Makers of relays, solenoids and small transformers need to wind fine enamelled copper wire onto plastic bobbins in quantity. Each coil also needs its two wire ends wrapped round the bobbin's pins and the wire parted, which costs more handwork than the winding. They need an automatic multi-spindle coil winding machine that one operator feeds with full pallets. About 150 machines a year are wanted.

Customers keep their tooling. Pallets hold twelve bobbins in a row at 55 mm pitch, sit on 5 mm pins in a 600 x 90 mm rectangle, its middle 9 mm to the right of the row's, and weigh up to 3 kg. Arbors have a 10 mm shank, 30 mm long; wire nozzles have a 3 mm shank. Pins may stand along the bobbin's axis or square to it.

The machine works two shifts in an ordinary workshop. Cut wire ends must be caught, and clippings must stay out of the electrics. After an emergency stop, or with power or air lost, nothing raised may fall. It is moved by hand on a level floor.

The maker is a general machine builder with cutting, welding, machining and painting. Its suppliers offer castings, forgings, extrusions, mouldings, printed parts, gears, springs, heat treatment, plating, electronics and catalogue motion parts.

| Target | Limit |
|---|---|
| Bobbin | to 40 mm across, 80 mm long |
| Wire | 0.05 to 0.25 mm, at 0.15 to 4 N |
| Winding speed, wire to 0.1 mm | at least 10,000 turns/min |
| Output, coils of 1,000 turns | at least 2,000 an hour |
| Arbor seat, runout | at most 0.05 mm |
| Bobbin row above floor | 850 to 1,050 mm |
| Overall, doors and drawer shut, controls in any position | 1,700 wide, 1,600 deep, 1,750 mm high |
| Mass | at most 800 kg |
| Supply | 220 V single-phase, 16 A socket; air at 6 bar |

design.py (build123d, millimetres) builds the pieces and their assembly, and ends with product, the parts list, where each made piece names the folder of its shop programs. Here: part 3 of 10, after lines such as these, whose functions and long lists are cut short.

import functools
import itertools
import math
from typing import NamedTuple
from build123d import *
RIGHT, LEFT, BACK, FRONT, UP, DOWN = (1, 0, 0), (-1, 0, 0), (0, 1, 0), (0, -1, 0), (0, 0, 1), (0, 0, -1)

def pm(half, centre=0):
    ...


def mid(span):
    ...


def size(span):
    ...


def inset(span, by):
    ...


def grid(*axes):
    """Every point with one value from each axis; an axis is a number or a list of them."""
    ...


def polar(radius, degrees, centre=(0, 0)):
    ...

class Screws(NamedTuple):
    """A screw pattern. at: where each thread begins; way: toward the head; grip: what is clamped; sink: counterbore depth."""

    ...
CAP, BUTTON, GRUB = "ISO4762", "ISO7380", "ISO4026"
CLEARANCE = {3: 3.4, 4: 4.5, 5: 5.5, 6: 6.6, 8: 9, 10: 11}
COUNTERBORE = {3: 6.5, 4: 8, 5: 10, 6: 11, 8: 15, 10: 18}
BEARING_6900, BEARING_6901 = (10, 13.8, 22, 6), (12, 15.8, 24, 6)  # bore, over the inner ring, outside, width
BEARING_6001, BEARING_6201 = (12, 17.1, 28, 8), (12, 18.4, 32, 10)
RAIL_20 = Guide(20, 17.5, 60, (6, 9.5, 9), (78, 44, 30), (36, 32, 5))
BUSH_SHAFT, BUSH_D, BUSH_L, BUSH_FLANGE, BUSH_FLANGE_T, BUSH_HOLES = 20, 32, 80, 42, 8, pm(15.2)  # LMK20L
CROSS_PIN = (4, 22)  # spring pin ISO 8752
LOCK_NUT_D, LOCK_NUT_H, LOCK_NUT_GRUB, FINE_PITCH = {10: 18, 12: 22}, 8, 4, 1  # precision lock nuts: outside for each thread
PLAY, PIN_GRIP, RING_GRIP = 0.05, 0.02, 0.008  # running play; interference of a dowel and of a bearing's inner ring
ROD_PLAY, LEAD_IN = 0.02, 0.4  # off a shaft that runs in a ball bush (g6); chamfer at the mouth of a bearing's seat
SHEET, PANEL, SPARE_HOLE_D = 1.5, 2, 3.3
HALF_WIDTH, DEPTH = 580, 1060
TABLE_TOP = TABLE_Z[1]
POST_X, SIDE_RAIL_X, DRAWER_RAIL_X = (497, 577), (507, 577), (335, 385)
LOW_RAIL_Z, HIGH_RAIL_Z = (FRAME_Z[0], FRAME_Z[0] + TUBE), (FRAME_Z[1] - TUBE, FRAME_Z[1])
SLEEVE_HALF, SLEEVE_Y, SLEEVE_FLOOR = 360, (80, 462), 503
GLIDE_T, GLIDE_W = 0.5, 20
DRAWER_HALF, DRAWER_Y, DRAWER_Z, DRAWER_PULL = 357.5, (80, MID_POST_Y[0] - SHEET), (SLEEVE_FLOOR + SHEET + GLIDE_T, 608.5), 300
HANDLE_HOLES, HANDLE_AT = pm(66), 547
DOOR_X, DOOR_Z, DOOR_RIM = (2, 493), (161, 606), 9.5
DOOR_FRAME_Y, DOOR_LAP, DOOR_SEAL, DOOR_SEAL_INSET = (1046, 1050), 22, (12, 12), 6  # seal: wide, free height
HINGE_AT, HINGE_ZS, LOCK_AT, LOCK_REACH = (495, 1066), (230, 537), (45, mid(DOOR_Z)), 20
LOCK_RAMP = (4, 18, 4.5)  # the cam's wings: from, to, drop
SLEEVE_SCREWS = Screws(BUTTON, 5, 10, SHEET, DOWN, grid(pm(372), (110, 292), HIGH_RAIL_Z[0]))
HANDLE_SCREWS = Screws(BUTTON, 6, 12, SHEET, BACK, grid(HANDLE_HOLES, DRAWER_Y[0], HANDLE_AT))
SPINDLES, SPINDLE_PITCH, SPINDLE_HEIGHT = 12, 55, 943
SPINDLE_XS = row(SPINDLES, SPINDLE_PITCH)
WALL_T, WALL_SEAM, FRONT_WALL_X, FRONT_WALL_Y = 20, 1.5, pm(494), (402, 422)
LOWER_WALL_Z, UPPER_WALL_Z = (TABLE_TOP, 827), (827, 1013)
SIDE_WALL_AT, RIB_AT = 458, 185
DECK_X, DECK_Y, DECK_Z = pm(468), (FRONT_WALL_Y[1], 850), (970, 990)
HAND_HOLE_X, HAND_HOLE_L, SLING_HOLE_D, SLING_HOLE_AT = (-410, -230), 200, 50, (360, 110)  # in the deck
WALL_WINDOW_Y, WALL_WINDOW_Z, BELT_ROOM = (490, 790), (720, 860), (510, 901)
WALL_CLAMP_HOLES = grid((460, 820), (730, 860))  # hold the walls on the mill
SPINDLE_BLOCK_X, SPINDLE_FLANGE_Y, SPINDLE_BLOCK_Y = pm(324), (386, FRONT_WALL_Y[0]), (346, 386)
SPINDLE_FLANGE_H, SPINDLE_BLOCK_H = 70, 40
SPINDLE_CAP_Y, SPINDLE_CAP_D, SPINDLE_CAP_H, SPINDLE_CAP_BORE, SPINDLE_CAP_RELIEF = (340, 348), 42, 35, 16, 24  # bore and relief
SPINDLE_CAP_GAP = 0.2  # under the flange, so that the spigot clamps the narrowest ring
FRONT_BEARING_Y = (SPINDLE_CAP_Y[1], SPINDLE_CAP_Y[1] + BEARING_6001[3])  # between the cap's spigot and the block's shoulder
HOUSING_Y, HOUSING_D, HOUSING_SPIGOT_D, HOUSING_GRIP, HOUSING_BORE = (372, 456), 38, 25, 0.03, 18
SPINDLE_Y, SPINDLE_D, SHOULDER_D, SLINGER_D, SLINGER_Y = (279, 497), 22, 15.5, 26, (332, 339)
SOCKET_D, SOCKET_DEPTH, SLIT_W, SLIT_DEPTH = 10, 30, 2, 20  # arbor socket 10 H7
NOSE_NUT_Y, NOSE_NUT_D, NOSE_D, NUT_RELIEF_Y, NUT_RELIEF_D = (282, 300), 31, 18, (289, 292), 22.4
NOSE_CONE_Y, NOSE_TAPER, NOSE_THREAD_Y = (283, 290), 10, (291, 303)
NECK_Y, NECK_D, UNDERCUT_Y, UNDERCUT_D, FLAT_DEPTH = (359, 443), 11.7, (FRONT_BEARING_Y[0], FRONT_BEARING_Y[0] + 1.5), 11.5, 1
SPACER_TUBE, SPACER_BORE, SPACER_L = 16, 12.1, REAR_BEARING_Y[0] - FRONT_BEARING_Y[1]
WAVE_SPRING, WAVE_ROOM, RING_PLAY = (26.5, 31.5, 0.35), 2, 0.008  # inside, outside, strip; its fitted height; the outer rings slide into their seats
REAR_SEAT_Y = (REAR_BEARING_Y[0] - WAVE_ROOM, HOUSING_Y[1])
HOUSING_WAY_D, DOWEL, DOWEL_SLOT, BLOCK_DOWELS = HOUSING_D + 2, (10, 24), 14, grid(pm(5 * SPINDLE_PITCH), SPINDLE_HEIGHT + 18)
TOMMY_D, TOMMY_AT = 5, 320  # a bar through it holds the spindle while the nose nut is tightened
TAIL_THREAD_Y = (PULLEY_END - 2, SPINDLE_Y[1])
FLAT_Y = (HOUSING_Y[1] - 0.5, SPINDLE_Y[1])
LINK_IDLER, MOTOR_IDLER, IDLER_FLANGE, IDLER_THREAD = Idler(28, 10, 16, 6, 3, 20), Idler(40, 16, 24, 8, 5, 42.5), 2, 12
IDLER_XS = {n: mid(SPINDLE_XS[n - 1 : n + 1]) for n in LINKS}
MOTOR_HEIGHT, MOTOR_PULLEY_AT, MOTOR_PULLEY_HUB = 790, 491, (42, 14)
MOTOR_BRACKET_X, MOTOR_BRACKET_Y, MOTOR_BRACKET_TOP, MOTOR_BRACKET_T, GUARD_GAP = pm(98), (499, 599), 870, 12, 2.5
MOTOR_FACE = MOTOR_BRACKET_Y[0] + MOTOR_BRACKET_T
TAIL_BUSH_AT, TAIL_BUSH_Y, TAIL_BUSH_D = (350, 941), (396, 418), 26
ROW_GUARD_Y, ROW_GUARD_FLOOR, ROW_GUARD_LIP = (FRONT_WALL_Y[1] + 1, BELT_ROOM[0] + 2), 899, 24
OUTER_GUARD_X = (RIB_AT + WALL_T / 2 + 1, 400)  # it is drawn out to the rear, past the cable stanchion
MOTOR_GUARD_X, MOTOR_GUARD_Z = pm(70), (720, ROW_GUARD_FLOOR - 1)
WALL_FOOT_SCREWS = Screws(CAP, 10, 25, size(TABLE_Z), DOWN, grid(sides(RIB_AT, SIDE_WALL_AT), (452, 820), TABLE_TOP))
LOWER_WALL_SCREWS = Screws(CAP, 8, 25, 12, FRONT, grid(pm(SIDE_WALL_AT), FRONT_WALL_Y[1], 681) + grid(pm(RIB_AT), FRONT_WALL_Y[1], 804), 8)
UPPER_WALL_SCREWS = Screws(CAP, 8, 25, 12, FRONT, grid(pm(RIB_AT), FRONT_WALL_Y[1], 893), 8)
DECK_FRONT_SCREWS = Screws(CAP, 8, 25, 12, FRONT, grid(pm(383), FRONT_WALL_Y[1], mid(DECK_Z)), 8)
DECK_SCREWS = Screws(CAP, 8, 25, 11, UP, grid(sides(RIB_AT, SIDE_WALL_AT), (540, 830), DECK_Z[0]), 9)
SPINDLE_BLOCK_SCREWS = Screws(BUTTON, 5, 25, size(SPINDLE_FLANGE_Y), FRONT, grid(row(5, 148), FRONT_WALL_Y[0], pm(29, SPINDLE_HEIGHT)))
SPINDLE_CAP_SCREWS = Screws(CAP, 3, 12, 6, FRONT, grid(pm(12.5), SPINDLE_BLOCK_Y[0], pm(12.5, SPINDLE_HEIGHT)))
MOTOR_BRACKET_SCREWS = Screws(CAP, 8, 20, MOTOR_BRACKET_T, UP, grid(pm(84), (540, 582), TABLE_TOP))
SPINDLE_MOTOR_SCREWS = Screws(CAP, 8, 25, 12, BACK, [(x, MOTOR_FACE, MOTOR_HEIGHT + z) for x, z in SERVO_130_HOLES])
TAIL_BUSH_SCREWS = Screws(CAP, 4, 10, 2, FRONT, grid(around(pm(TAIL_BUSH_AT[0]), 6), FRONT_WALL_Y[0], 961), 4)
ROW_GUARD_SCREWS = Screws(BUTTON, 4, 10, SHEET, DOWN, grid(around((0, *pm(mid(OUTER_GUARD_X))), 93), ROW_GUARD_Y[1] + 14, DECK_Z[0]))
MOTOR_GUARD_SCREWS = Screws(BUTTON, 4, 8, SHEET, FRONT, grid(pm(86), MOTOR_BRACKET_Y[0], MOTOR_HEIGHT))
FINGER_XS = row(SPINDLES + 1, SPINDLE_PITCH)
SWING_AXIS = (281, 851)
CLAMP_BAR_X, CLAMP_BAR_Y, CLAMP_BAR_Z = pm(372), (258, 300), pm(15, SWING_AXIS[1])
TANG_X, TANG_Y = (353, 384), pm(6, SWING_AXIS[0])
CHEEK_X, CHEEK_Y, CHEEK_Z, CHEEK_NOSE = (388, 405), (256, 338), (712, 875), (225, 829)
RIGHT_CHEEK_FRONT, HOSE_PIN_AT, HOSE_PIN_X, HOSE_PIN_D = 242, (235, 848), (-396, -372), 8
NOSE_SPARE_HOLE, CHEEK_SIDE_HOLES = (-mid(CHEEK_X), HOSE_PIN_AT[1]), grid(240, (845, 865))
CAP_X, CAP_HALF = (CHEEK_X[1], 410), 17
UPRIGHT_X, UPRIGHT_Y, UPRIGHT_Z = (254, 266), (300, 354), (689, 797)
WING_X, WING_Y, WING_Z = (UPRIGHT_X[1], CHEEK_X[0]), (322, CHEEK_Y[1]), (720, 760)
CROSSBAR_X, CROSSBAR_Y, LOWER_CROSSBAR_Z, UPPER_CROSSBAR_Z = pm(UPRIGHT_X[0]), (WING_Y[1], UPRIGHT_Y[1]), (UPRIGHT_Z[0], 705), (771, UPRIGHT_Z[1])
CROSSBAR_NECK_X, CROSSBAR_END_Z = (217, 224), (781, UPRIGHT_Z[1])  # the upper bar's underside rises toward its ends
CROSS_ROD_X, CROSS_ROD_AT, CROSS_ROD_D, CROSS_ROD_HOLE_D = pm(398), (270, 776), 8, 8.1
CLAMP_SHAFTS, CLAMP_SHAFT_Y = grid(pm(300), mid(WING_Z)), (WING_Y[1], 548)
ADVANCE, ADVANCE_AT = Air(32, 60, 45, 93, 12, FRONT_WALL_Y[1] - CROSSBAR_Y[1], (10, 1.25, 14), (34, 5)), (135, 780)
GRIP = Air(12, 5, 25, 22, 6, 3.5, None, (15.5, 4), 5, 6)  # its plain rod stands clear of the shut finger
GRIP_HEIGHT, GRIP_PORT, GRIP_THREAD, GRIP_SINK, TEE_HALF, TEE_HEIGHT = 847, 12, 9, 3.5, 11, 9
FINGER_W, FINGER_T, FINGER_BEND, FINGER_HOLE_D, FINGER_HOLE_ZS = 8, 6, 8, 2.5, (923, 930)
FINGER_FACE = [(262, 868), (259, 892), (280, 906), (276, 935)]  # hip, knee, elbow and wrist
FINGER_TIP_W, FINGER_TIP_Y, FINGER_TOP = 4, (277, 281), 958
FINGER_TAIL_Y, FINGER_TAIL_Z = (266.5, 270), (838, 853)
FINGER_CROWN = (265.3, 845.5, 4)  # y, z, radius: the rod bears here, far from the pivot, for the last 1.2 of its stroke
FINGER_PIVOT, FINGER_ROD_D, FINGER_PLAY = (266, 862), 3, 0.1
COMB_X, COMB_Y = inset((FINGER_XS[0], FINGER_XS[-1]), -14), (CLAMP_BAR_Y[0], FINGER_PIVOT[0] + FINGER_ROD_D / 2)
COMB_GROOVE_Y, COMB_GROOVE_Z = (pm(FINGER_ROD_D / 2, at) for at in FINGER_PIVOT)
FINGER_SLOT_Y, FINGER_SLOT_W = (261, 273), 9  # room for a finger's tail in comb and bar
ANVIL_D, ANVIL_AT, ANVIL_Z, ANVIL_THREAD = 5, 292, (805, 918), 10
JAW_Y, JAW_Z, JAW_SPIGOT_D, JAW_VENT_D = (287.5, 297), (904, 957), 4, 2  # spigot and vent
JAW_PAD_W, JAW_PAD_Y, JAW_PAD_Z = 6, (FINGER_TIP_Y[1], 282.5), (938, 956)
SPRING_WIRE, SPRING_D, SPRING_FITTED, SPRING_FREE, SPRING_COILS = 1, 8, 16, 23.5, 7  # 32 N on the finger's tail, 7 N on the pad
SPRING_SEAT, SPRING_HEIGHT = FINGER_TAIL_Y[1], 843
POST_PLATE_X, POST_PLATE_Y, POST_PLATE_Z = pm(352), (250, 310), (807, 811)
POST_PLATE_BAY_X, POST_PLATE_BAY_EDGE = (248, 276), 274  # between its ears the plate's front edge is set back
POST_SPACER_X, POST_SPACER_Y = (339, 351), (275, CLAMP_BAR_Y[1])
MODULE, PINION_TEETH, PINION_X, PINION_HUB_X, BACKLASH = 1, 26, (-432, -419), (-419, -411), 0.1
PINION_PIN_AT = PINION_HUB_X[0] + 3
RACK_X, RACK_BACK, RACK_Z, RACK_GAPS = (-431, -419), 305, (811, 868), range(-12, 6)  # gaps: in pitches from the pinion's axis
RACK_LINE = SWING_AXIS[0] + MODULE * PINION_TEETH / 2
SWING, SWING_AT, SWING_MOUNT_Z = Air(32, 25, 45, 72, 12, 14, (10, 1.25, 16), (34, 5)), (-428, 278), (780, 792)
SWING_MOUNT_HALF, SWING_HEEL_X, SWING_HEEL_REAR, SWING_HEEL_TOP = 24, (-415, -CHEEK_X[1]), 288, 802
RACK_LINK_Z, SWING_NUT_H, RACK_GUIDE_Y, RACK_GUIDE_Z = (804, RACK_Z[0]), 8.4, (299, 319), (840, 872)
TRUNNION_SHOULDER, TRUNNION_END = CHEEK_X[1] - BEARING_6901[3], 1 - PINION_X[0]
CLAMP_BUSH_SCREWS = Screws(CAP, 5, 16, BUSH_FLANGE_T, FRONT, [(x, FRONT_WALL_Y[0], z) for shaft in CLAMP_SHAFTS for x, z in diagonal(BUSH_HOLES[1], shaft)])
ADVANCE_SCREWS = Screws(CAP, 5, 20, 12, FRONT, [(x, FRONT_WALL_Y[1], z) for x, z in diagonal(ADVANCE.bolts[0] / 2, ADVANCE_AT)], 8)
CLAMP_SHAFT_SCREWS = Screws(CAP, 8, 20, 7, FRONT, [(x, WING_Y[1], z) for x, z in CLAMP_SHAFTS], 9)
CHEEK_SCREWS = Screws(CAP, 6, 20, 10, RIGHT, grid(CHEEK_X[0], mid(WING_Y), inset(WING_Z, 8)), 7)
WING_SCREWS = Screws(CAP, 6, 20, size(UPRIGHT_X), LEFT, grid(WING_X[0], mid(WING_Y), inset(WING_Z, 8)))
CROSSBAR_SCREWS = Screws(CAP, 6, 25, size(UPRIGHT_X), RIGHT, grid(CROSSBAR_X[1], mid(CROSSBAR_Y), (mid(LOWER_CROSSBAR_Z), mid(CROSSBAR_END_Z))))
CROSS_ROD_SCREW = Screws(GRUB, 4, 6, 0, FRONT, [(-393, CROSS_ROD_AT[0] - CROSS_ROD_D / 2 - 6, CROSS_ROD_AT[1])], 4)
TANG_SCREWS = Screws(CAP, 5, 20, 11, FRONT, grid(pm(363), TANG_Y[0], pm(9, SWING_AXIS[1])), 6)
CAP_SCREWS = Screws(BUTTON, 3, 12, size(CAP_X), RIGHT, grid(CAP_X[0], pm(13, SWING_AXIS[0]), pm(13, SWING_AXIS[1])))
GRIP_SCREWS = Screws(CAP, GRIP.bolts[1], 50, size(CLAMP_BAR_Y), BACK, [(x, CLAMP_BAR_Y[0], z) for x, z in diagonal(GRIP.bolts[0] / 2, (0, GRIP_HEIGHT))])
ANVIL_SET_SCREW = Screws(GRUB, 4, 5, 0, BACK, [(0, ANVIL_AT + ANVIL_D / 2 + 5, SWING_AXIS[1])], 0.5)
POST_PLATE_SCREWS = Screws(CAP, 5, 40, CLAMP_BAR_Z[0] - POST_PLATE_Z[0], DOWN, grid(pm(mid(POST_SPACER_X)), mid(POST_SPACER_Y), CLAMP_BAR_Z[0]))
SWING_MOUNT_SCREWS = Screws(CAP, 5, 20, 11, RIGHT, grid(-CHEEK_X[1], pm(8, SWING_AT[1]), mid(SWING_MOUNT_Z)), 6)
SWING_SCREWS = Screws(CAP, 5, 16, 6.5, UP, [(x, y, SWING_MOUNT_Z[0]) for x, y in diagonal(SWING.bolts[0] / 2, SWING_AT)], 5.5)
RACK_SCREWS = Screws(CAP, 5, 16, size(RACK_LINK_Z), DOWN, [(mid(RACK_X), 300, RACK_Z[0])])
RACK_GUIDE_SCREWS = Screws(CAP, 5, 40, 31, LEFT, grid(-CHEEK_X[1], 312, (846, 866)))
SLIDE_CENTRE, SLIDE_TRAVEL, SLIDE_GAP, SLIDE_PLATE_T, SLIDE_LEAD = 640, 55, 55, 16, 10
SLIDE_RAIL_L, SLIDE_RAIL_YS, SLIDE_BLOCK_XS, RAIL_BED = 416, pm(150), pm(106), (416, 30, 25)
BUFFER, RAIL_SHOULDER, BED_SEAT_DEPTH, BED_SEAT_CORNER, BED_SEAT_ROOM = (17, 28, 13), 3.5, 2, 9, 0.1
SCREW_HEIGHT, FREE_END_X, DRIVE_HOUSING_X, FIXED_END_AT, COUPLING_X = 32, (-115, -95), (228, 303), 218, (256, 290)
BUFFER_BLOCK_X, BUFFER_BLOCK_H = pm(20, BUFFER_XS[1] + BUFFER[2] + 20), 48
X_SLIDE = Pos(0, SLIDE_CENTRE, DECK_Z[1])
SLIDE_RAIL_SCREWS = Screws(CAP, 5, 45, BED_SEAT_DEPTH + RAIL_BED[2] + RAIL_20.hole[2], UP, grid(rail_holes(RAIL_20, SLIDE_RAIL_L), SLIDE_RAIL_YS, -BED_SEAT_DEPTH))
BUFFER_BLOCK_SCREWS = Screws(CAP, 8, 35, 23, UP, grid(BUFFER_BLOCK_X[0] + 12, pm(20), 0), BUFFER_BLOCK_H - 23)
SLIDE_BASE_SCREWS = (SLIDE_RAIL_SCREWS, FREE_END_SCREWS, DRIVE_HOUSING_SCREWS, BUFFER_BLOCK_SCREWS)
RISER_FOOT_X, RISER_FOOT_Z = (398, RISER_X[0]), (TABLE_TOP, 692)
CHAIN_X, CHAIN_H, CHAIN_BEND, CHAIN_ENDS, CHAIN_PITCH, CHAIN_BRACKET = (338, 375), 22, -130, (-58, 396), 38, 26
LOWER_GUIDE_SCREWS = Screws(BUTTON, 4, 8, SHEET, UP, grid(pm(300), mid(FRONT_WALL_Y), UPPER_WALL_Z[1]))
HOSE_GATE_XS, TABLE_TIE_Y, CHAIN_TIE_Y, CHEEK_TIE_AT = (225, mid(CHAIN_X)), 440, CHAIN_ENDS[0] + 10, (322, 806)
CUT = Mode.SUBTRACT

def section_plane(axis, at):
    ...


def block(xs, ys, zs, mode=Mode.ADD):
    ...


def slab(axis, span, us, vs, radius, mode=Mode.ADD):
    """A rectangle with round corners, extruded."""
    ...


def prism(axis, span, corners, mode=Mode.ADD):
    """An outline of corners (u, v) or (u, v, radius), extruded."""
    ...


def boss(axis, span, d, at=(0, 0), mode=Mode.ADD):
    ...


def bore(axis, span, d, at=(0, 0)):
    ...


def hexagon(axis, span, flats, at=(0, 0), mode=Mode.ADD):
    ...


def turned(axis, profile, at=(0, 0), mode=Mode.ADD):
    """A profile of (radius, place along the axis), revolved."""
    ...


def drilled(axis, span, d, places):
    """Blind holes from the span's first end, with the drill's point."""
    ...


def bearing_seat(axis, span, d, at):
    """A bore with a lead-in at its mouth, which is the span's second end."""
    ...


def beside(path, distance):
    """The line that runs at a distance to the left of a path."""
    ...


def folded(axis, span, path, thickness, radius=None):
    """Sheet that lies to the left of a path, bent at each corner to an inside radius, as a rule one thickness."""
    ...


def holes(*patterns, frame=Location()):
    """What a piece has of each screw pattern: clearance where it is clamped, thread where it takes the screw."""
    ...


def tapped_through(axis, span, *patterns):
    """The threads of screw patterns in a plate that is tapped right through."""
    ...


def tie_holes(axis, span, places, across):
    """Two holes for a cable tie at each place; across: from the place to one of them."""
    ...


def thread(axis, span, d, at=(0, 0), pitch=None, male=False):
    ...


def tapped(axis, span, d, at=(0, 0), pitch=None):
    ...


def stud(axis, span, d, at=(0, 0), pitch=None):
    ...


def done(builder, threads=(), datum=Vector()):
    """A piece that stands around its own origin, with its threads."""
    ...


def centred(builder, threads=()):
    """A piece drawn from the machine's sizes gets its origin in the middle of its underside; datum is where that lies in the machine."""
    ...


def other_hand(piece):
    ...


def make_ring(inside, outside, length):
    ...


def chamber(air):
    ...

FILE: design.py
def make_drawer_sleeve():
    half = [(SLEEVE_HALF, SLEEVE_FLOOR), (SLEEVE_HALF, HIGH_RAIL_Z[0] - SHEET), (DRAWER_RAIL_X[1], HIGH_RAIL_Z[0] - SHEET)]
    with BuildPart() as p:
        folded("y", SLEEVE_Y, [(-x, z) for x, z in half[::-1]] + half, SHEET)
        holes(SLEEVE_SCREWS)
    return centred(p)


def channel(us, floor, rim):
    """The path of a U whose floor spans us, with the sheet inside it."""
    path = [(us[0], rim), (us[0], floor), (us[1], floor), (us[1], rim)]
    return path if rim > floor else path[::-1]


def across(path):
    """The same path with its two axes exchanged, the sheet still inside it."""
    return [(v, u) for u, v in path[::-1]]


def make_drawer():
    with BuildPart() as p:
        folded("y", inset(DRAWER_Y, 2 * SHEET), channel(pm(DRAWER_HALF), *DRAWER_Z), SHEET)
        folded("x", pm(DRAWER_HALF - 2 * SHEET), channel(DRAWER_Y, *DRAWER_Z), SHEET)
        holes(HANDLE_SCREWS)
    return centred(p)


def make_drawer_glide():
    """Tape on the drawer's side, turned under its floor and over its rim"""
    (floor, rim), ys, side = DRAWER_Z, inset(DRAWER_Y, 4 * SHEET), DRAWER_HALF
    with BuildPart() as p:
        folded("y", ys, [(side, rim), (side, floor), (side - GLIDE_W, floor)], GLIDE_T, 2 * SHEET)
        block((side - SHEET, side + GLIDE_T), ys, (rim, rim + GLIDE_T))
    return centred(p)


def make_drawer_handle():
    with BuildPart() as p:
        prism("z", pm(11), [(-76, 0), (-72, -40, 14), (72, -40, 14), (76, 0), (57, 0), (54, -28, 7), (-54, -28, 7), (-57, 0)])
        fillet([e for e in p.edges() if abs(e.center().Z) > 10 and e.center().Y < -1], 3)
        for x in HANDLE_HOLES:
            slab("y", (-7, 0), pm(12, x), pm(17), 6)
        threads = tapped("y", (0, -14), 6, grid(HANDLE_HOLES, 0))
    return done(p, threads)


def make_door_frame():
    """Welded into the rear opening all round, it gives the doors a rebate and a mullion to seal and lock on"""
    with BuildPart() as p:
        block(pm(POST_X[0]), DOOR_FRAME_Y, (LOW_RAIL_Z[1], HIGH_RAIL_Z[0]))
        for side in (-1, 1):
            slab("y", DOOR_FRAME_Y, [side * x for x in inset(DOOR_X, DOOR_LAP)], inset(DOOR_Z, DOOR_LAP), 8, CUT)
    return centred(p)


def make_door_seal():
    """Stuck round the inside of a door, and drawn at its free height"""
    (wide, high), skin = DOOR_SEAL, DEPTH - SHEET
    with BuildPart() as p:
        for inward, mode in ((0, Mode.ADD), (wide, CUT)):
            slab("y", (skin - high, skin), *[inset(span, DOOR_SEAL_INSET + inward) for span in (DOOR_X, DOOR_Z)], 2 * wide - inward, mode)
    return centred(p)


def make_right_door():
    with BuildPart() as p:
        folded("z", inset(DOOR_Z, 2 * SHEET), channel(DOOR_X, DEPTH, DEPTH - DOOR_RIM), SHEET)
        folded("x", inset(DOOR_X, 2 * SHEET), across(channel(DOOR_Z, DEPTH, DEPTH - DOOR_RIM)), SHEET)
        bore("y", (DEPTH - SHEET, DEPTH), 22.3, LOCK_AT)
    return centred(p)


def make_left_door():
    return other_hand(make_right_door())


def make_hinge_frame_leaf():
    with BuildPart() as p:
        block((0, 24), (-8, -4), pm(30))
        boss("z", pm(30), 11)
        block((-6, 7), pm(8), pm(12.1), CUT)
        boss("z", pm(30), 6)
    return done(p)


def make_hinge_door_leaf():
    with BuildPart() as p:
        block((-26, -7), (-6, -3), pm(30))
        block((-7, 0), (-6, -3), pm(12))
        boss("z", pm(12), 11)
        bore("z", pm(12), 6 + 2 * PLAY)
    return done(p)


def make_lock_housing():
    with BuildPart() as p:
        boss("z", (0, 4), 28)
        threads = stud("z", (0, -18), 22, pitch=1.5)
        bore("z", (-18, 4), 12 + 2 * PLAY)
        bore("z", (0, 4), 18)
    return done(p, threads)


def make_panel_nut(d, pitch, flats, high):
    with BuildPart() as p:
        hexagon("z", (0, high), flats)
        threads = tapped("z", (0, high), d, pitch=pitch)
    return done(p, threads)


def make_lock_spindle():
    reach = -LOCK_REACH
    with BuildPart() as p:
        boss("z", (reach, PLAY), 12)
        boss("z", (PLAY, 4), 17)
        boss("z", (reach, -18 - PLAY), 17)
        block(pm(4), pm(4), (1, 4), CUT)
        threads = tapped("z", (reach, reach + 10), 6)
    return done(p, threads)


def make_lock_cam():
    """The cranked tongue with its screw; its bent wings ride up behind the mullion and draw the door against the seal."""
    (flat, wing, drop), reach, keeper = LOCK_RAMP, -LOCK_REACH, DOOR_FRAME_Y[0] - DEPTH
    face = [(-wing, keeper - drop), (-flat, keeper), (flat, keeper), (wing, keeper - drop)]
    with BuildPart() as p:
        folded("x", pm(9), [(9, reach), (-10, reach), (-16, keeper), (-20, keeper)], 3)
        prism("y", (-40, -20), face + [(x, z - 3) for x, z in reversed(face)])
        hexagon("z", (reach - 7, reach - 3), 10)
        threads = stud("z", (reach, reach + 7), 6)
    return done(p, threads)


# ---- Headstock and spindles
def make_lower_wall():
    with BuildPart() as p:
        block(FRONT_WALL_X, FRONT_WALL_Y, LOWER_WALL_Z)
        chamfer(p.edges().filter_by(Axis.X).group_by(Axis.Z)[-1].sort_by(Axis.Y)[0], WALL_SEAM)
        bore("y", FRONT_WALL_Y, BUSH_D, CLAMP_SHAFTS)
        bore("y", FRONT_WALL_Y, ADVANCE.rod + 4, ADVANCE_AT)
        for side in (-1, 1):  # gates for the hoses to the clamps and the loader
            slab("y", FRONT_WALL_Y, pm(14, side * HOSE_GATE_XS[0]), pm(26, TABLE_TOP), 6, CUT)
            slab("y", FRONT_WALL_Y, (side * CHAIN_X[0], side * RISER_FOOT_X[0]), pm(26, TABLE_TOP), 6, CUT)
        holes(LOWER_WALL_SCREWS, CLAMP_BUSH_SCREWS, ADVANCE_SCREWS)
    return centred(p)

def make_upper_wall():
    front, rear = FRONT_WALL_Y
    idlers = {LINK_IDLER: list(IDLER_XS.values()), MOTOR_IDLER: [0]}
    with BuildPart() as p:
        block(FRONT_WALL_X, FRONT_WALL_Y, UPPER_WALL_Z)
        bore("y", FRONT_WALL_Y, HOUSING_WAY_D, grid(SPINDLE_XS, SPINDLE_HEIGHT))
        bore("y", (front, TAIL_BUSH_Y[1] + 1), TAIL_BUSH_D, grid(pm(TAIL_BUSH_AT[0]), TAIL_BUSH_AT[1]))  # blind, to keep fingers from the belts
        bore("y", FRONT_WALL_Y, DOWEL[0] - PIN_GRIP, BLOCK_DOWELS)
        threads = []
        for idler, xs in idlers.items():
            threads += tapped("y", (rear, front), idler.screw, [(x + math.copysign(idler.throw, x), SPINDLE_HEIGHT - idler.drop) for x in xs])
        holes(UPPER_WALL_SCREWS, DECK_FRONT_SCREWS, SPINDLE_BLOCK_SCREWS, TAIL_BUSH_SCREWS, LOWER_GUIDE_SCREWS)
    return centred(p, threads)


def make_side_wall():
    xs = pm(WALL_T / 2, SIDE_WALL_AT)
    with BuildPart() as p:
        block(xs, DECK_Y, (TABLE_TOP, DECK_Z[0]))
        slab("x", xs, WALL_WINDOW_Y, (WALL_WINDOW_Z[0], BELT_ROOM[1]), 30, CUT)
        bore("x", xs, CLEARANCE[6], WALL_CLAMP_HOLES)
        holes(WALL_FOOT_SCREWS, LOWER_WALL_SCREWS, DECK_SCREWS)
    return centred(p)


def make_headstock_rib():
    xs, (front, rear), top = pm(WALL_T / 2, RIB_AT), DECK_Y, DECK_Z[0]
    with BuildPart() as p:
        prism("x", xs, [(front, TABLE_TOP), (rear, TABLE_TOP), (rear, top), (BELT_ROOM[0], top), (*BELT_ROOM, 12), (front, BELT_ROOM[1])])
        slab("x", xs, WALL_WINDOW_Y, WALL_WINDOW_Z, 30, CUT)
        bore("x", xs, CLEARANCE[6], WALL_CLAMP_HOLES)
        holes(WALL_FOOT_SCREWS, LOWER_WALL_SCREWS, UPPER_WALL_SCREWS, DECK_SCREWS)
    return centred(p)


def make_deck():
    with BuildPart() as p:
        block(DECK_X, DECK_Y, DECK_Z)
        slab("z", DECK_Z, HAND_HOLE_X, pm(HAND_HOLE_L / 2, SLIDE_CENTRE), 25, CUT)  # hand hole and cable way
        bore("z", DECK_Z, SLING_HOLE_D, grid(SLING_HOLE_AT[0], pm(SLING_HOLE_AT[1], SLIDE_CENTRE)))  # sling and cable holes
        holes(DECK_SCREWS, DECK_FRONT_SCREWS, ROW_GUARD_SCREWS)
        slide_base(X_SLIDE)
    return centred(p)


def make_spindle_block():
    (d, length), (hole, (x, z)) = DOWEL, BLOCK_DOWELS
    seats = (SPINDLE_FLANGE_Y[1] - length / 2 - 1, SPINDLE_FLANGE_Y[1])
    with BuildPart() as p:
        slab("y", SPINDLE_FLANGE_Y, SPINDLE_BLOCK_X, pm(SPINDLE_FLANGE_H / 2, SPINDLE_HEIGHT), 8)
        slab("y", SPINDLE_BLOCK_Y, SPINDLE_BLOCK_X, pm(SPINDLE_BLOCK_H / 2, SPINDLE_HEIGHT), 6)
        bore("y", (SPINDLE_BLOCK_Y[0], SPINDLE_FLANGE_Y[1]), HOUSING_SPIGOT_D, grid(SPINDLE_XS, SPINDLE_HEIGHT))
        bore("y", (SPINDLE_BLOCK_Y[0], FRONT_BEARING_Y[1]), BEARING_6001[2] + RING_PLAY, grid(SPINDLE_XS, SPINDLE_HEIGHT))  # housing seat 6001, H6
        bore("y", seats, d, hole)
        slab("y", seats, pm(DOWEL_SLOT / 2, x), pm(d / 2, z), 4.5, CUT)  # the second dowel only levels the row
        holes(SPINDLE_BLOCK_SCREWS, SPINDLE_CAP_SCREWS._replace(at=[(at + x, y, z) for at in SPINDLE_XS for x, y, z in SPINDLE_CAP_SCREWS.at]))
    return centred(p)


def make_spindle_cap():
    """Its spigot holds the front bearing against the block's shoulder, and so the spindle both ways; its bore is a gap seal."""
    centre, flange = (0, SPINDLE_HEIGHT), (SPINDLE_CAP_Y[0], SPINDLE_BLOCK_Y[0] - SPINDLE_CAP_GAP)
    with BuildPart() as p:
        boss("y", flange, SPINDLE_CAP_D, centre)
        block(pm(SPINDLE_CAP_D), flange, pm(SPINDLE_CAP_H / 2, SPINDLE_HEIGHT), Mode.INTERSECT)
        boss("y", SPINDLE_CAP_Y, BEARING_6001[2] - PLAY, centre)
        bore("y", SPINDLE_CAP_Y, SPINDLE_CAP_BORE, centre)
        bore("y", (flange[1], SPINDLE_CAP_Y[1]), SPINDLE_CAP_RELIEF, centre)
        holes(SPINDLE_CAP_SCREWS)
    return centred(p)


def make_bearing_housing():
    """Pressed into the spindle block from behind, it carries the rear bearing through the wall and close to the belts"""
    centre = (0, SPINDLE_HEIGHT)
    with BuildPart() as p:
        boss("y", HOUSING_Y, HOUSING_SPIGOT_D + HOUSING_GRIP, centre)
        chamfer(p.edges().sort_by(Axis.Y)[0], 1)
        boss("y", (SPINDLE_FLANGE_Y[1], HOUSING_Y[1]), HOUSING_D, centre)
        bore("y", HOUSING_Y, HOUSING_BORE, centre)
        bearing_seat("y", REAR_SEAT_Y, BEARING_6201[2] + RING_PLAY, centre)  # housing seat 6201, sliding, with room for the wave spring
    return centred(p)


def nose_radius(y):
    """Of the cone by which the nut closes the slit nose on the arbor."""
    return NOSE_D / 2 + (y - NOSE_CONE_Y[0]) * math.tan(math.radians(NOSE_TAPER))


def make_spindle():
    centre, (nose, tail), shoulder, journal = (0, SPINDLE_HEIGHT), SPINDLE_Y, FRONT_BEARING_Y[0], BEARING_6001[0] / 2
    front = [(0, nose), (NOSE_D / 2 - 0.5, nose), (NOSE_D / 2, nose + 0.5), *[(nose_radius(y), y) for y in NOSE_CONE_Y], (SPINDLE_D / 2, NOSE_THREAD_Y[0])]
    slinger = [(SPINDLE_D / 2, SLINGER_Y[0]), *grid(SLINGER_D / 2, SLINGER_Y), *grid(SHOULDER_D / 2, (SLINGER_Y[1], shoulder))]
    seat = journal + RING_GRIP / 2
    front_seat = [*grid(UNDERCUT_D / 2, UNDERCUT_Y), *grid(seat, (UNDERCUT_Y[1], NECK_Y[0]))]  # shaft seat 6001, k5
    rear_seat = [*grid(seat, (NECK_Y[1], TAIL_THREAD_Y[0] - 1)), *grid(journal, (TAIL_THREAD_Y[0], tail - 0.8))]  # shaft seat 6201, k5, and the pulley's
    with BuildPart() as p:
        turned("y", [*front, *slinger, *front_seat, *grid(NECK_D / 2, inset(NECK_Y, 1)), *rear_seat, (journal - 0.8, tail), (0, tail)], centre)
        bore("y", (nose, nose + SOCKET_DEPTH), SOCKET_D, centre)
        bore("z", pm(SPINDLE_D / 2, SPINDLE_HEIGHT), TOMMY_D, (0, TOMMY_AT))
        for wide, high in ((SLIT_W, SLINGER_D), (SLINGER_D, SLIT_W)):
            block(pm(wide / 2), (nose, nose + SLIT_DEPTH), pm(high / 2, SPINDLE_HEIGHT), CUT)
        block(pm(journal), FLAT_Y, pm(FLAT_DEPTH, SPINDLE_HEIGHT + journal), CUT)  # the flat by which the pulley drives
    return centred(p, [t for span, d in ((NOSE_THREAD_Y, SPINDLE_D), (TAIL_THREAD_Y, 2 * journal)) for t in thread("y", span, d, centre, FINE_PITCH, male=True)])


def make_nose_nut():
    centre, (front, rear), radius = (0, SPINDLE_HEIGHT), NOSE_NUT_Y, NOSE_NUT_D / 2
    outside = [(11.5, front), (12, front + 2), (radius - 1, front + 2), (radius, front + 3), (radius, rear - 1), (radius - 1, rear)]
    cone = [(nose_radius(y), y) for y in (NUT_RELIEF_Y[0], NOSE_CONE_Y[0] + 1)]
    inside = [*grid(SPINDLE_D / 2, (rear, NUT_RELIEF_Y[1])), *grid(NUT_RELIEF_D / 2, NUT_RELIEF_Y[::-1]), *cone, (cone[1][0], front)]
    with BuildPart() as p:
        turned("y", outside + inside, centre)
        for side in (-1, 1):  # for a pin spanner
            drilled = [(0, radius - 3.4), (1.5, radius - 2.5), (1.5, radius), (0, radius)]
            turned("z", [(r, SPINDLE_HEIGHT + side * z) for r, z in drilled], (0, mid(NOSE_NUT_Y) + 3), CUT)
    return centred(p, thread("y", (rear, NUT_RELIEF_Y[1]), SPINDLE_D, centre, FINE_PITCH))


def make_bearing_spacer():
    return make_ring(SPACER_BORE, SPACER_TUBE, SPACER_L)


def make_wave_spring():
    """It presses the rear bearing's outer ring rearward, and so preloads both bearings. Four waves, pressed to their fitted height"""
    inside, outside, strip = WAVE_SPRING
    half = [(2, WAVE_ROOM - strip), (8, 0), (outside / 2, 0)]
    with BuildPart() as wave:
        folded("x", (inside / 3, outside), [(-y, z) for y, z in half[::-1]] + half, strip, 1)
    with BuildPart() as p:
        with PolarLocations(0, 4):
            add(wave.part)
        boss("z", (0, WAVE_ROOM), outside, mode=Mode.INTERSECT)
        bore("z", (0, WAVE_ROOM), inside)
    return done(p)


def make_spindle_motor_bracket():
    front, rear = MOTOR_BRACKET_Y
    with BuildPart() as p:
        folded("x", MOTOR_BRACKET_X, [(front, MOTOR_BRACKET_TOP), (front, TABLE_TOP), (rear, TABLE_TOP)], MOTOR_BRACKET_T, 20)
        bore("y", (front, MOTOR_FACE), 110.2, (0, MOTOR_HEIGHT))  # servo 130 flange
        holes(MOTOR_BRACKET_SCREWS)
        tapped_through("y", (front, MOTOR_FACE), MOTOR_GUARD_SCREWS, SPINDLE_MOTOR_SCREWS)
    return centred(p)


def row_guard(xs):
    """It hangs from the deck, behind and under the spindles' pulleys."""
    (front, rear), lip = ROW_GUARD_Y, DECK_Z[0] - SHEET
    folded("x", xs, [(front, ROW_GUARD_FLOOR), (rear, ROW_GUARD_FLOOR), (rear, lip), (rear + ROW_GUARD_LIP, lip)], SHEET)
    holes(ROW_GUARD_SCREWS)


def make_right_belt_guard():
    (front, rear), edge, relief = ROW_GUARD_Y, OUTER_GUARD_X[1], 4 * SHEET
    with BuildPart() as p:
        row_guard(OUTER_GUARD_X)
        folded("z", inset((ROW_GUARD_FLOOR, DECK_Z[0]), relief), [(edge + relief, front), (edge + relief, rear), (edge, rear)], SHEET)  # shuts the end
    return centred(p)


def make_left_belt_guard():
    return other_hand(make_right_belt_guard())


def make_middle_belt_guard():
    rear, notch = ROW_GUARD_Y[1], ROW_GUARD_FLOOR + 4 * SHEET
    with BuildPart() as p:
        row_guard(pm(RIB_AT - WALL_T / 2 - 1))
        block(inset(MOTOR_GUARD_X, -2), ROW_GUARD_Y, (ROW_GUARD_FLOOR, notch), CUT)  # way of the motor belt
        block(MOTOR_GUARD_X, (rear - SHEET, rear), (MOTOR_BRACKET_TOP + GUARD_GAP, notch))
    return centred(p)


def make_motor_belt_guard():
    seat, inside, (floor, rim) = MOTOR_BRACKET_Y[0], MOTOR_GUARD_X[1] - SHEET, MOTOR_GUARD_Z
    half = [(MOTOR_GUARD_X[1] - 18, floor), (MOTOR_GUARD_X[1], floor + 18), (MOTOR_GUARD_X[1], rim)]
    with BuildPart() as p:
        folded("z", pm(20, MOTOR_HEIGHT), [(MOTOR_BRACKET_X[1], seat), (inside, seat), (inside, ROW_GUARD_Y[0])], SHEET)
        mirror(about=Plane.YZ)
        folded("y", (ROW_GUARD_Y[0], seat - 3 * SHEET), [(-x, z) for x, z in half[::-1]] + half, SHEET)
        for x in pm(inside + SHEET / 2):  # over the bracket, the sides reach back to the middle guard
            block(pm(SHEET / 2, x), (seat - 3 * SHEET, ROW_GUARD_Y[1] - 2 * SHEET), (MOTOR_BRACKET_TOP + GUARD_GAP, rim))
        holes(MOTOR_GUARD_SCREWS)
    return centred(p)


def make_tailstock_bush():
    (x, z), face = TAIL_BUSH_AT, (TAIL_BUSH_Y[0], FRONT_WALL_Y[0])
    with BuildPart() as p:
        boss("y", face, 30, TAIL_BUSH_AT)
        prism("y", face, [(x - 15, z), (x + 15, z), (x + 15, z + 27, 2), (x - 15, z + 27, 2)])
        boss("y", TAIL_BUSH_Y, TAIL_BUSH_D - PLAY, TAIL_BUSH_AT)
        chamfer(p.edges().sort_by(Axis.Y)[-1], 0.5)
        bore("y", TAIL_BUSH_Y, 22, TAIL_BUSH_AT)
        holes(TAIL_BUSH_SCREWS)
    return centred(p)


def pulley_grub(key, hub, d, length):
    """It bears on the key."""
    return Screws(GRUB, d, length, 0, RIGHT, [(key.shaft / 2 + key.proud + length, 0, hub[1] / 2 + 0.5)])


# ---- Wire clamps
def make_clamp_shaft():
    with BuildPart() as p:
        boss("y", CLAMP_SHAFT_Y, BUSH_SHAFT - ROD_PLAY, CLAMP_SHAFTS[1])  # rod LM20
        chamfer(p.edges().filter_by(GeomType.CIRCLE), 1)
        holes(CLAMP_SHAFT_SCREWS)
    return centred(p)


def make_carriage_upright():
    with BuildPart() as p:
        block(UPRIGHT_X, UPRIGHT_Y, UPRIGHT_Z)
        holes(WING_SCREWS, CROSSBAR_SCREWS)
    return centred(p)


def make_upper_crossbar():
    """The advance cylinder's rod is screwed into it."""
    (low, top), (inner, outer), end = UPPER_CROSSBAR_Z, CROSSBAR_NECK_X, CROSSBAR_X[1]
    half = [(inner, low), (outer, CROSSBAR_END_Z[0], 7), (end, CROSSBAR_END_Z[0]), (end, top)]
    with BuildPart() as p:
        prism("y", CROSSBAR_Y, half + [(-x, *rest) for x, *rest in half[::-1]])
        threads = tapped("y", CROSSBAR_Y[::-1], ADVANCE.thread[0], ADVANCE_AT, ADVANCE.thread[1])
        for side in swung(mid(CROSSBAR_Y)):
            holes(CROSSBAR_SCREWS, frame=side)
    return centred(p, threads)


def make_lower_crossbar():
    with BuildPart() as p:
        block(CROSSBAR_X, CROSSBAR_Y, LOWER_CROSSBAR_Z)
        for side in swung(mid(CROSSBAR_Y)):
            holes(CROSSBAR_SCREWS, frame=side)
        bore("y", CROSSBAR_Y, 5, grid(pm(CROSSBAR_NECK_X[1]), mid(LOWER_CROSSBAR_Z)))
    return centred(p)


def make_carriage_wing():
    """It joins an upright to a cheek, and takes the end of a guide shaft."""
    with BuildPart() as p:
        block(WING_X, WING_Y, WING_Z)
        holes(WING_SCREWS, CHEEK_SCREWS, CLAMP_SHAFT_SCREWS)
    return centred(p)


def make_cross_rod():
    with BuildPart() as p:
        boss("x", CROSS_ROD_X, CROSS_ROD_D, CROSS_ROD_AT)
        chamfer(p.edges().filter_by(GeomType.CIRCLE), 0.5)
    return centred(p)


def clamp_cheek(outline):
    prism("x", CHEEK_X, outline)
    bore("x", CHEEK_X, BEARING_6901[2] - 3, SWING_AXIS)
    bearing_seat("x", (TRUNNION_SHOULDER, CHEEK_X[1]), BEARING_6901[2], SWING_AXIS)  # housing seat 6901
    drilled("x", (CHEEK_X[0], CROSS_ROD_X[1] + 1), CROSS_ROD_HOLE_D, [CROSS_ROD_AT])
    holes(CHEEK_SCREWS, CAP_SCREWS)


def make_right_clamp_cheek():
    with BuildPart() as p:
        clamp_cheek([(RIGHT_CHEEK_FRONT, CHEEK_Z[0]), (CHEEK_Y[1], CHEEK_Z[0]), (CHEEK_Y[1], CHEEK_Z[1]), (RIGHT_CHEEK_FRONT, CHEEK_Z[1])])
        tie_holes("x", CHEEK_X, [CHEEK_TIE_AT], (0, 7))
    return centred(p)


def make_left_clamp_cheek():
    (front, rear), (low, top) = CHEEK_Y, CHEEK_Z
    with BuildPart() as p:
        clamp_cheek([(front, low), (rear, low), (rear, top), (CHEEK_NOSE[0], top), CHEEK_NOSE, (front, CHEEK_NOSE[1], 5)])
        mirror(about=Plane.YZ, mode=Mode.REPLACE)
        drilled("x", (-CHEEK_X[0], HOSE_PIN_X[0] - 1), HOSE_PIN_D - PIN_GRIP, [HOSE_PIN_AT])
        drilled("x", (-CHEEK_X[1], 3 - CHEEK_X[1]), SPARE_HOLE_D, CHEEK_SIDE_HOLES)
        drilled("y", (CHEEK_NOSE[0], CHEEK_NOSE[0] + 3), SPARE_HOLE_D, [NOSE_SPARE_HOLE])
        holes(SWING_MOUNT_SCREWS, RACK_GUIDE_SCREWS, CROSS_ROD_SCREW)
    return centred(p)


def make_bearing_cap():
    with BuildPart() as p:
        slab("x", CAP_X, pm(CAP_HALF, SWING_AXIS[0]), pm(CAP_HALF, SWING_AXIS[1]), 3)
        bore("x", CAP_X, BEARING_6901[2] - 3, SWING_AXIS)
        holes(CAP_SCREWS)
    return centred(p)


def at_each_finger(pattern):
    return pattern._replace(at=[(at + x, y, z) for at in FINGER_XS for x, y, z in pattern.at])


def make_clamp_bar():
    with BuildPart() as p:
        block(CLAMP_BAR_X, CLAMP_BAR_Y, CLAMP_BAR_Z)
        for side in (-1, 1):  # seats for the trunnions' tangs
            block((side * (TANG_X[0] - 1), side * CLAMP_BAR_X[1]), (TANG_Y[0], CLAMP_BAR_Y[1]), CLAMP_BAR_Z, CUT)
        block(inset(COMB_X, -FINGER_PLAY), COMB_Y, CLAMP_BAR_Z, CUT)
        with Locations(*grid(FINGER_XS, mid(FINGER_SLOT_Y), SWING_AXIS[1])):
            Box(FINGER_SLOT_W, size(FINGER_SLOT_Y), size(CLAMP_BAR_Z), mode=CUT)
        bore("z", CLAMP_BAR_Z, ANVIL_D + PLAY, grid(FINGER_XS, ANVIL_AT))
        bore("y", (SPRING_SEAT, SPRING_SEAT + SPRING_FITTED), SPRING_D + 0.5, grid(FINGER_XS, SPRING_HEIGHT))  # spring pockets
        holes(TANG_SCREWS, POST_PLATE_SCREWS, at_each_finger(GRIP_SCREWS), at_each_finger(ANVIL_SET_SCREW))
    return centred(p)


def make_clamp_trunnion():
    journal = BEARING_6901[0]
    with BuildPart() as p:
        boss("x", TANG_X, size(CLAMP_BAR_Z), SWING_AXIS)
        boss("x", (TANG_X[1], TRUNNION_SHOULDER), SHOULDER_D, SWING_AXIS)
        for ys in ((CLAMP_BAR_Y[0], TANG_Y[0]), (TANG_Y[1], CLAMP_BAR_Y[1])):
            block((TANG_X[0], TANG_X[1] + 1), ys, CLAMP_BAR_Z, CUT)
        boss("x", (TRUNNION_SHOULDER, CHEEK_X[1]), journal + RING_GRIP, SWING_AXIS)  # shaft seat 6901, k5
        boss("x", (CHEEK_X[1], TRUNNION_END), journal - ROD_PLAY, SWING_AXIS)
        chamfer(p.edges().sort_by(Axis.X)[-1], 0.5)
        bore("z", CLAMP_BAR_Z, CROSS_PIN[0], (-PINION_PIN_AT, SWING_AXIS[0]))
        bore("y", TANG_Y, TANG_SCREWS.d, [(x, z) for x, _, z in TANG_SCREWS.at if x > 0])  # M5
    return centred(p)


def make_clamp_finger():
    """A cranked lever that rocks on a rod inside the bar. The spring behind its tail shuts it, and the cylinder before it opens it."""
    (hip, knee, elbow, wrist), (tail, rear), (foot, waist) = FINGER_FACE, FINGER_TAIL_Y, FINGER_TAIL_Z
    _, back_knee, back_elbow, _ = beside(FINGER_FACE, -FINGER_T)
    inside, outside = FINGER_BEND, FINGER_BEND + FINGER_T
    back = [(rear, foot), (rear, hip[1]), (*back_knee, inside), (*back_elbow, outside), (FINGER_TIP_Y[1], wrist[1])]
    tip = [*grid(FINGER_TIP_Y[::-1], FINGER_TOP), (FINGER_TIP_Y[0], wrist[1])]
    front = [wrist, (*elbow, inside), (*knee, outside), hip, (hip[0], waist + tail - hip[0]), (tail, waist), FINGER_CROWN, (tail, foot)]
    with BuildPart() as p:
        prism("x", pm(FINGER_W / 2), back + tip + front)
        for side in (-1, 1):
            block((side * FINGER_TIP_W / 2, side * FINGER_W), inset(FINGER_TIP_Y, -FINGER_T), (wrist[1], FINGER_TOP), CUT)
        bore("x", pm(FINGER_W / 2), FINGER_ROD_D + PLAY, FINGER_PIVOT)
        bore("y", (hip[0], back_elbow[0]), FINGER_HOLE_D, grid(0, FINGER_HOLE_ZS))
    return centred(p)


def make_finger_comb():
    """Flush in the bar's front, it guides the fingers sideways and carries their pivot rod in a groove"""
    with BuildPart() as p:
        block(COMB_X, COMB_Y, CLAMP_BAR_Z)
        block(COMB_X, COMB_GROOVE_Y, COMB_GROOVE_Z, CUT)
        with Locations(*grid(FINGER_XS, mid(FINGER_SLOT_Y), SWING_AXIS[1])):
            Box(FINGER_W + 2 * FINGER_PLAY, size(FINGER_SLOT_Y), size(CLAMP_BAR_Z), mode=CUT)
        bore("y", COMB_Y, GRIP.rod + 1, grid(FINGER_XS, GRIP_HEIGHT))
        holes(at_each_finger(GRIP_SCREWS))
    return centred(p)


def make_finger_rod():
    with BuildPart() as p:
        boss("x", inset(COMB_X, 0.5), FINGER_ROD_D, FINGER_PIVOT)
        chamfer(p.edges().filter_by(GeomType.CIRCLE), 0.3)
    return centred(p)


def make_anvil_jaw():
    """Pressed onto its post, it reaches forward to the finger's tip."""
    (front, rear), (low, top), face, chin = JAW_Y, JAW_Z, JAW_PAD_Y[1], JAW_PAD_Z[0] - 1
    with BuildPart() as p:
        prism("x", pm(FINGER_W / 2), [(front, low), (rear, low), (rear, chin - 5), (ANVIL_AT, top, 2), (face, top), (face, chin), (front, chin - 7, 4)])
        drilled("z", (low, ANVIL_Z[1] + 2 * JAW_VENT_D), JAW_SPIGOT_D, [(0, ANVIL_AT)])
        bore("x", pm(FINGER_W / 2), JAW_VENT_D, (ANVIL_AT, ANVIL_Z[1] + JAW_VENT_D / 2))
    return centred(p)


def make_jaw_pad():
    """The finger's tip beds the wire into it"""
    with BuildPart() as p:
        block(pm(JAW_PAD_W / 2), JAW_PAD_Y, JAW_PAD_Z)
    return centred(p)


def make_finger_spring():
    return make_ring(SPRING_D - 2 * SPRING_WIRE, SPRING_D, SPRING_FITTED)


def make_anvil_post():
    """Its thread in the post plate sets the jaw's height, and a set screw in the bar locks it."""
    with BuildPart() as p:
        boss("z", (ANVIL_Z[0], JAW_Z[0]), ANVIL_D, (0, ANVIL_AT))
        boss("z", (JAW_Z[0], ANVIL_Z[1]), JAW_SPIGOT_D + PIN_GRIP, (0, ANVIL_AT))
        foot, *_, top = p.edges().filter_by(GeomType.CIRCLE).sort_by(Axis.Z)
        chamfer([foot, top], 0.5)
    return centred(p, thread("z", (ANVIL_Z[0], ANVIL_Z[0] + ANVIL_THREAD), ANVIL_D, (0, ANVIL_AT), male=True))


def make_post_plate():
    """The posts are screwed into it."""
    (front, rear), (inner, outer), end = POST_PLATE_Y, POST_PLATE_BAY_X, POST_PLATE_X[1]
    half = [(inner, POST_PLATE_BAY_EDGE, 5), (outer, front, 5), (end, front, 3), (end, rear, 3)]
    with BuildPart() as p:
        prism("z", POST_PLATE_Z, half + [(-x, *rest) for x, *rest in half[::-1]])
        threads = tapped("z", POST_PLATE_Z[::-1], ANVIL_D, grid(FINGER_XS, ANVIL_AT))
        holes(POST_PLATE_SCREWS)
    return centred(p, threads)


def make_post_plate_spacer():
    with BuildPart() as p:
        block(POST_SPACER_X, POST_SPACER_Y, (POST_PLATE_Z[1], CLAMP_BAR_Z[0]))
        holes(POST_PLATE_SCREWS)
    return centred(p)

def make_grip_case():
    half, corners = GRIP.side / 2, grid(pm(GRIP.bolts[0] / 2), pm(GRIP.bolts[0] / 2))
    with BuildPart() as p:
        with BuildSketch():
            RectangleRounded(GRIP.side, GRIP.side, 3)
            with PolarLocations(half, 3, 90, 270):
                SlotOverall(7, 3, mode=CUT)
        extrude(amount=-GRIP.length)
        bore("z", (-GRIP.length, 0), CLEARANCE[3], corners)
        bore("z", (-GRIP.length, GRIP_SINK - GRIP.length), COUNTERBORE[3], corners)
        chamber(GRIP)
        threads = tapped("x", (half, half - 5), 5, (0, -GRIP_PORT)) + tapped("z", (0, -GRIP_THREAD), GRIP_SCREWS.d, corners)
    return done(p, threads)


def make_push_in(*mouths):
    with BuildPart() as p:
        hexagon("z", (0, 4), 9)
        boss("z", (4, TEE_HEIGHT + 5), 8)
        for x in mouths:
            boss("x", (0, x), 7, (0, TEE_HEIGHT))
        threads = stud("z", (0, -4), 5)
    return done(p, threads)


def make_swing_mount():
    ys = pm(SWING_MOUNT_HALF, SWING_AT[1])
    with BuildPart() as p:
        block((SWING_AT[0] - SWING_MOUNT_HALF, -CHEEK_X[1]), ys, SWING_MOUNT_Z)
        block(SWING_HEEL_X, (ys[0], SWING_HEEL_REAR), (SWING_MOUNT_Z[1], SWING_HEEL_TOP))
        bore("z", SWING_MOUNT_Z, SWING.rod + 2, SWING_AT)
        holes(SWING_MOUNT_SCREWS, SWING_SCREWS)
    return centred(p)


def make_pinion():
    pitch_r, pressure = MODULE * PINION_TEETH / 2, math.radians(20)
    base_r, root_r, tip_r = pitch_r * math.cos(pressure), pitch_r - 1.25 * MODULE, pitch_r + MODULE

    def half_tooth(radius):
        roll = math.acos(min(base_r / radius, 1))
        return math.degrees((math.pi * MODULE / 2 - BACKLASH) / (2 * pitch_r) + math.tan(pressure) - pressure - math.tan(roll) + roll)

    with BuildPart() as p:
        with BuildSketch(section_plane("x", PINION_X[0])):
            with BuildLine():
                step = 360 / PINION_TEETH
                for k in range(PINION_TEETH):
                    up, down = ([polar(r, k * step + s * half_tooth(r), SWING_AXIS) for r in (root_r, base_r, pitch_r, tip_r)] for s in (-1, 1))
                    for flank in (up, down):
                        Line(*flank[:2])
                        ThreePointArc(*flank[1:])
                    Line(up[-1], down[-1])
                    Line(down[0], polar(root_r, (k + 1) * step - half_tooth(root_r), SWING_AXIS))
            make_face()
        extrude(amount=size(PINION_X), dir=RIGHT)
        boss("x", PINION_HUB_X, 22, SWING_AXIS)
        bore("x", (PINION_X[0], PINION_HUB_X[1]), BEARING_6901[0], SWING_AXIS)
        bore("z", CLAMP_BAR_Z, CROSS_PIN[0], (PINION_PIN_AT, SWING_AXIS[0]))
    return centred(p)


def make_rack():
    slope, gap = math.tan(math.radians(20)), math.pi * MODULE / 4
    tip, root = RACK_LINE - MODULE, RACK_LINE + 1.25 * MODULE
    with BuildPart() as p:
        block(RACK_X, (tip, RACK_BACK), RACK_Z)
        with BuildSketch(section_plane("x", RACK_X[0])), Locations(*[(0, SWING_AXIS[1] + k * math.pi * MODULE) for k in RACK_GAPS]):
            wide, narrow = gap + slope * MODULE, gap - slope * 1.25 * MODULE
            Polygon((tip, -wide), (root, -narrow), (root, narrow), (tip, wide), align=None)
        extrude(amount=size(RACK_X), mode=CUT)
        holes(RACK_SCREWS)
    return centred(p)


def make_rack_link():
    with BuildPart() as p:
        slab("z", RACK_LINK_Z, pm(10, SWING_AT[0]), (SWING_AT[1] - 10, RACK_BACK), 2)
        threads = tapped("z", RACK_LINK_Z, SWING.thread[0], SWING_AT, SWING.thread[1])
        holes(RACK_SCREWS)
    return centred(p, threads)


def make_rack_guide():
    with BuildPart() as p:
        block((-CHEEK_X[1] - RACK_GUIDE_SCREWS.grip, -CHEEK_X[1]), RACK_GUIDE_Y, RACK_GUIDE_Z)
        block(inset(RACK_X, -PLAY), (RACK_GUIDE_Y[0], RACK_BACK + PLAY), RACK_GUIDE_Z, CUT)
        holes(RACK_GUIDE_SCREWS)
    return centred(p)


# ---- Slides
def make_rail_bed():
    length, width, high = RAIL_BED
    ys = pm(width / 2, SLIDE_RAIL_YS[1])
    with BuildPart() as p:
        block(pm(length / 2), ys, (-BED_SEAT_DEPTH, high))  # rail bed 20
        block(pm(length / 2), (mid(ys) + RAIL_20.width / 2, ys[1]), (high, high + RAIL_SHOULDER))  # reference edge
        holes(SLIDE_RAIL_SCREWS)
    return centred(p)


def slide_base(frame):
    """What a plate has for the slide that it carries. Each rail bed lies with its reference side against the wall of a seat; both seats are milled in one set-up."""
    length, width, _ = RAIL_BED
    with BuildSketch(Plane(frame)) as seats, Locations(*grid(0, [y - BED_SEAT_ROOM / 2 for y in SLIDE_RAIL_YS])):
        RectangleRounded(length + 2 * BED_SEAT_CORNER, width + BED_SEAT_ROOM, BED_SEAT_CORNER)
    extrude(seats.sketch, -BED_SEAT_DEPTH, mode=CUT)
    holes(*SLIDE_BASE_SCREWS, frame=frame)


def make_buffer_block():
    with BuildPart() as p:
        block(BUFFER_BLOCK_X, pm(30), (0, BUFFER_BLOCK_H))
        bore("x", BUFFER_BLOCK_X, BUFFER[0] + 1, (0, SCREW_HEIGHT))
        holes(BUFFER_BLOCK_SCREWS)
    return centred(p)
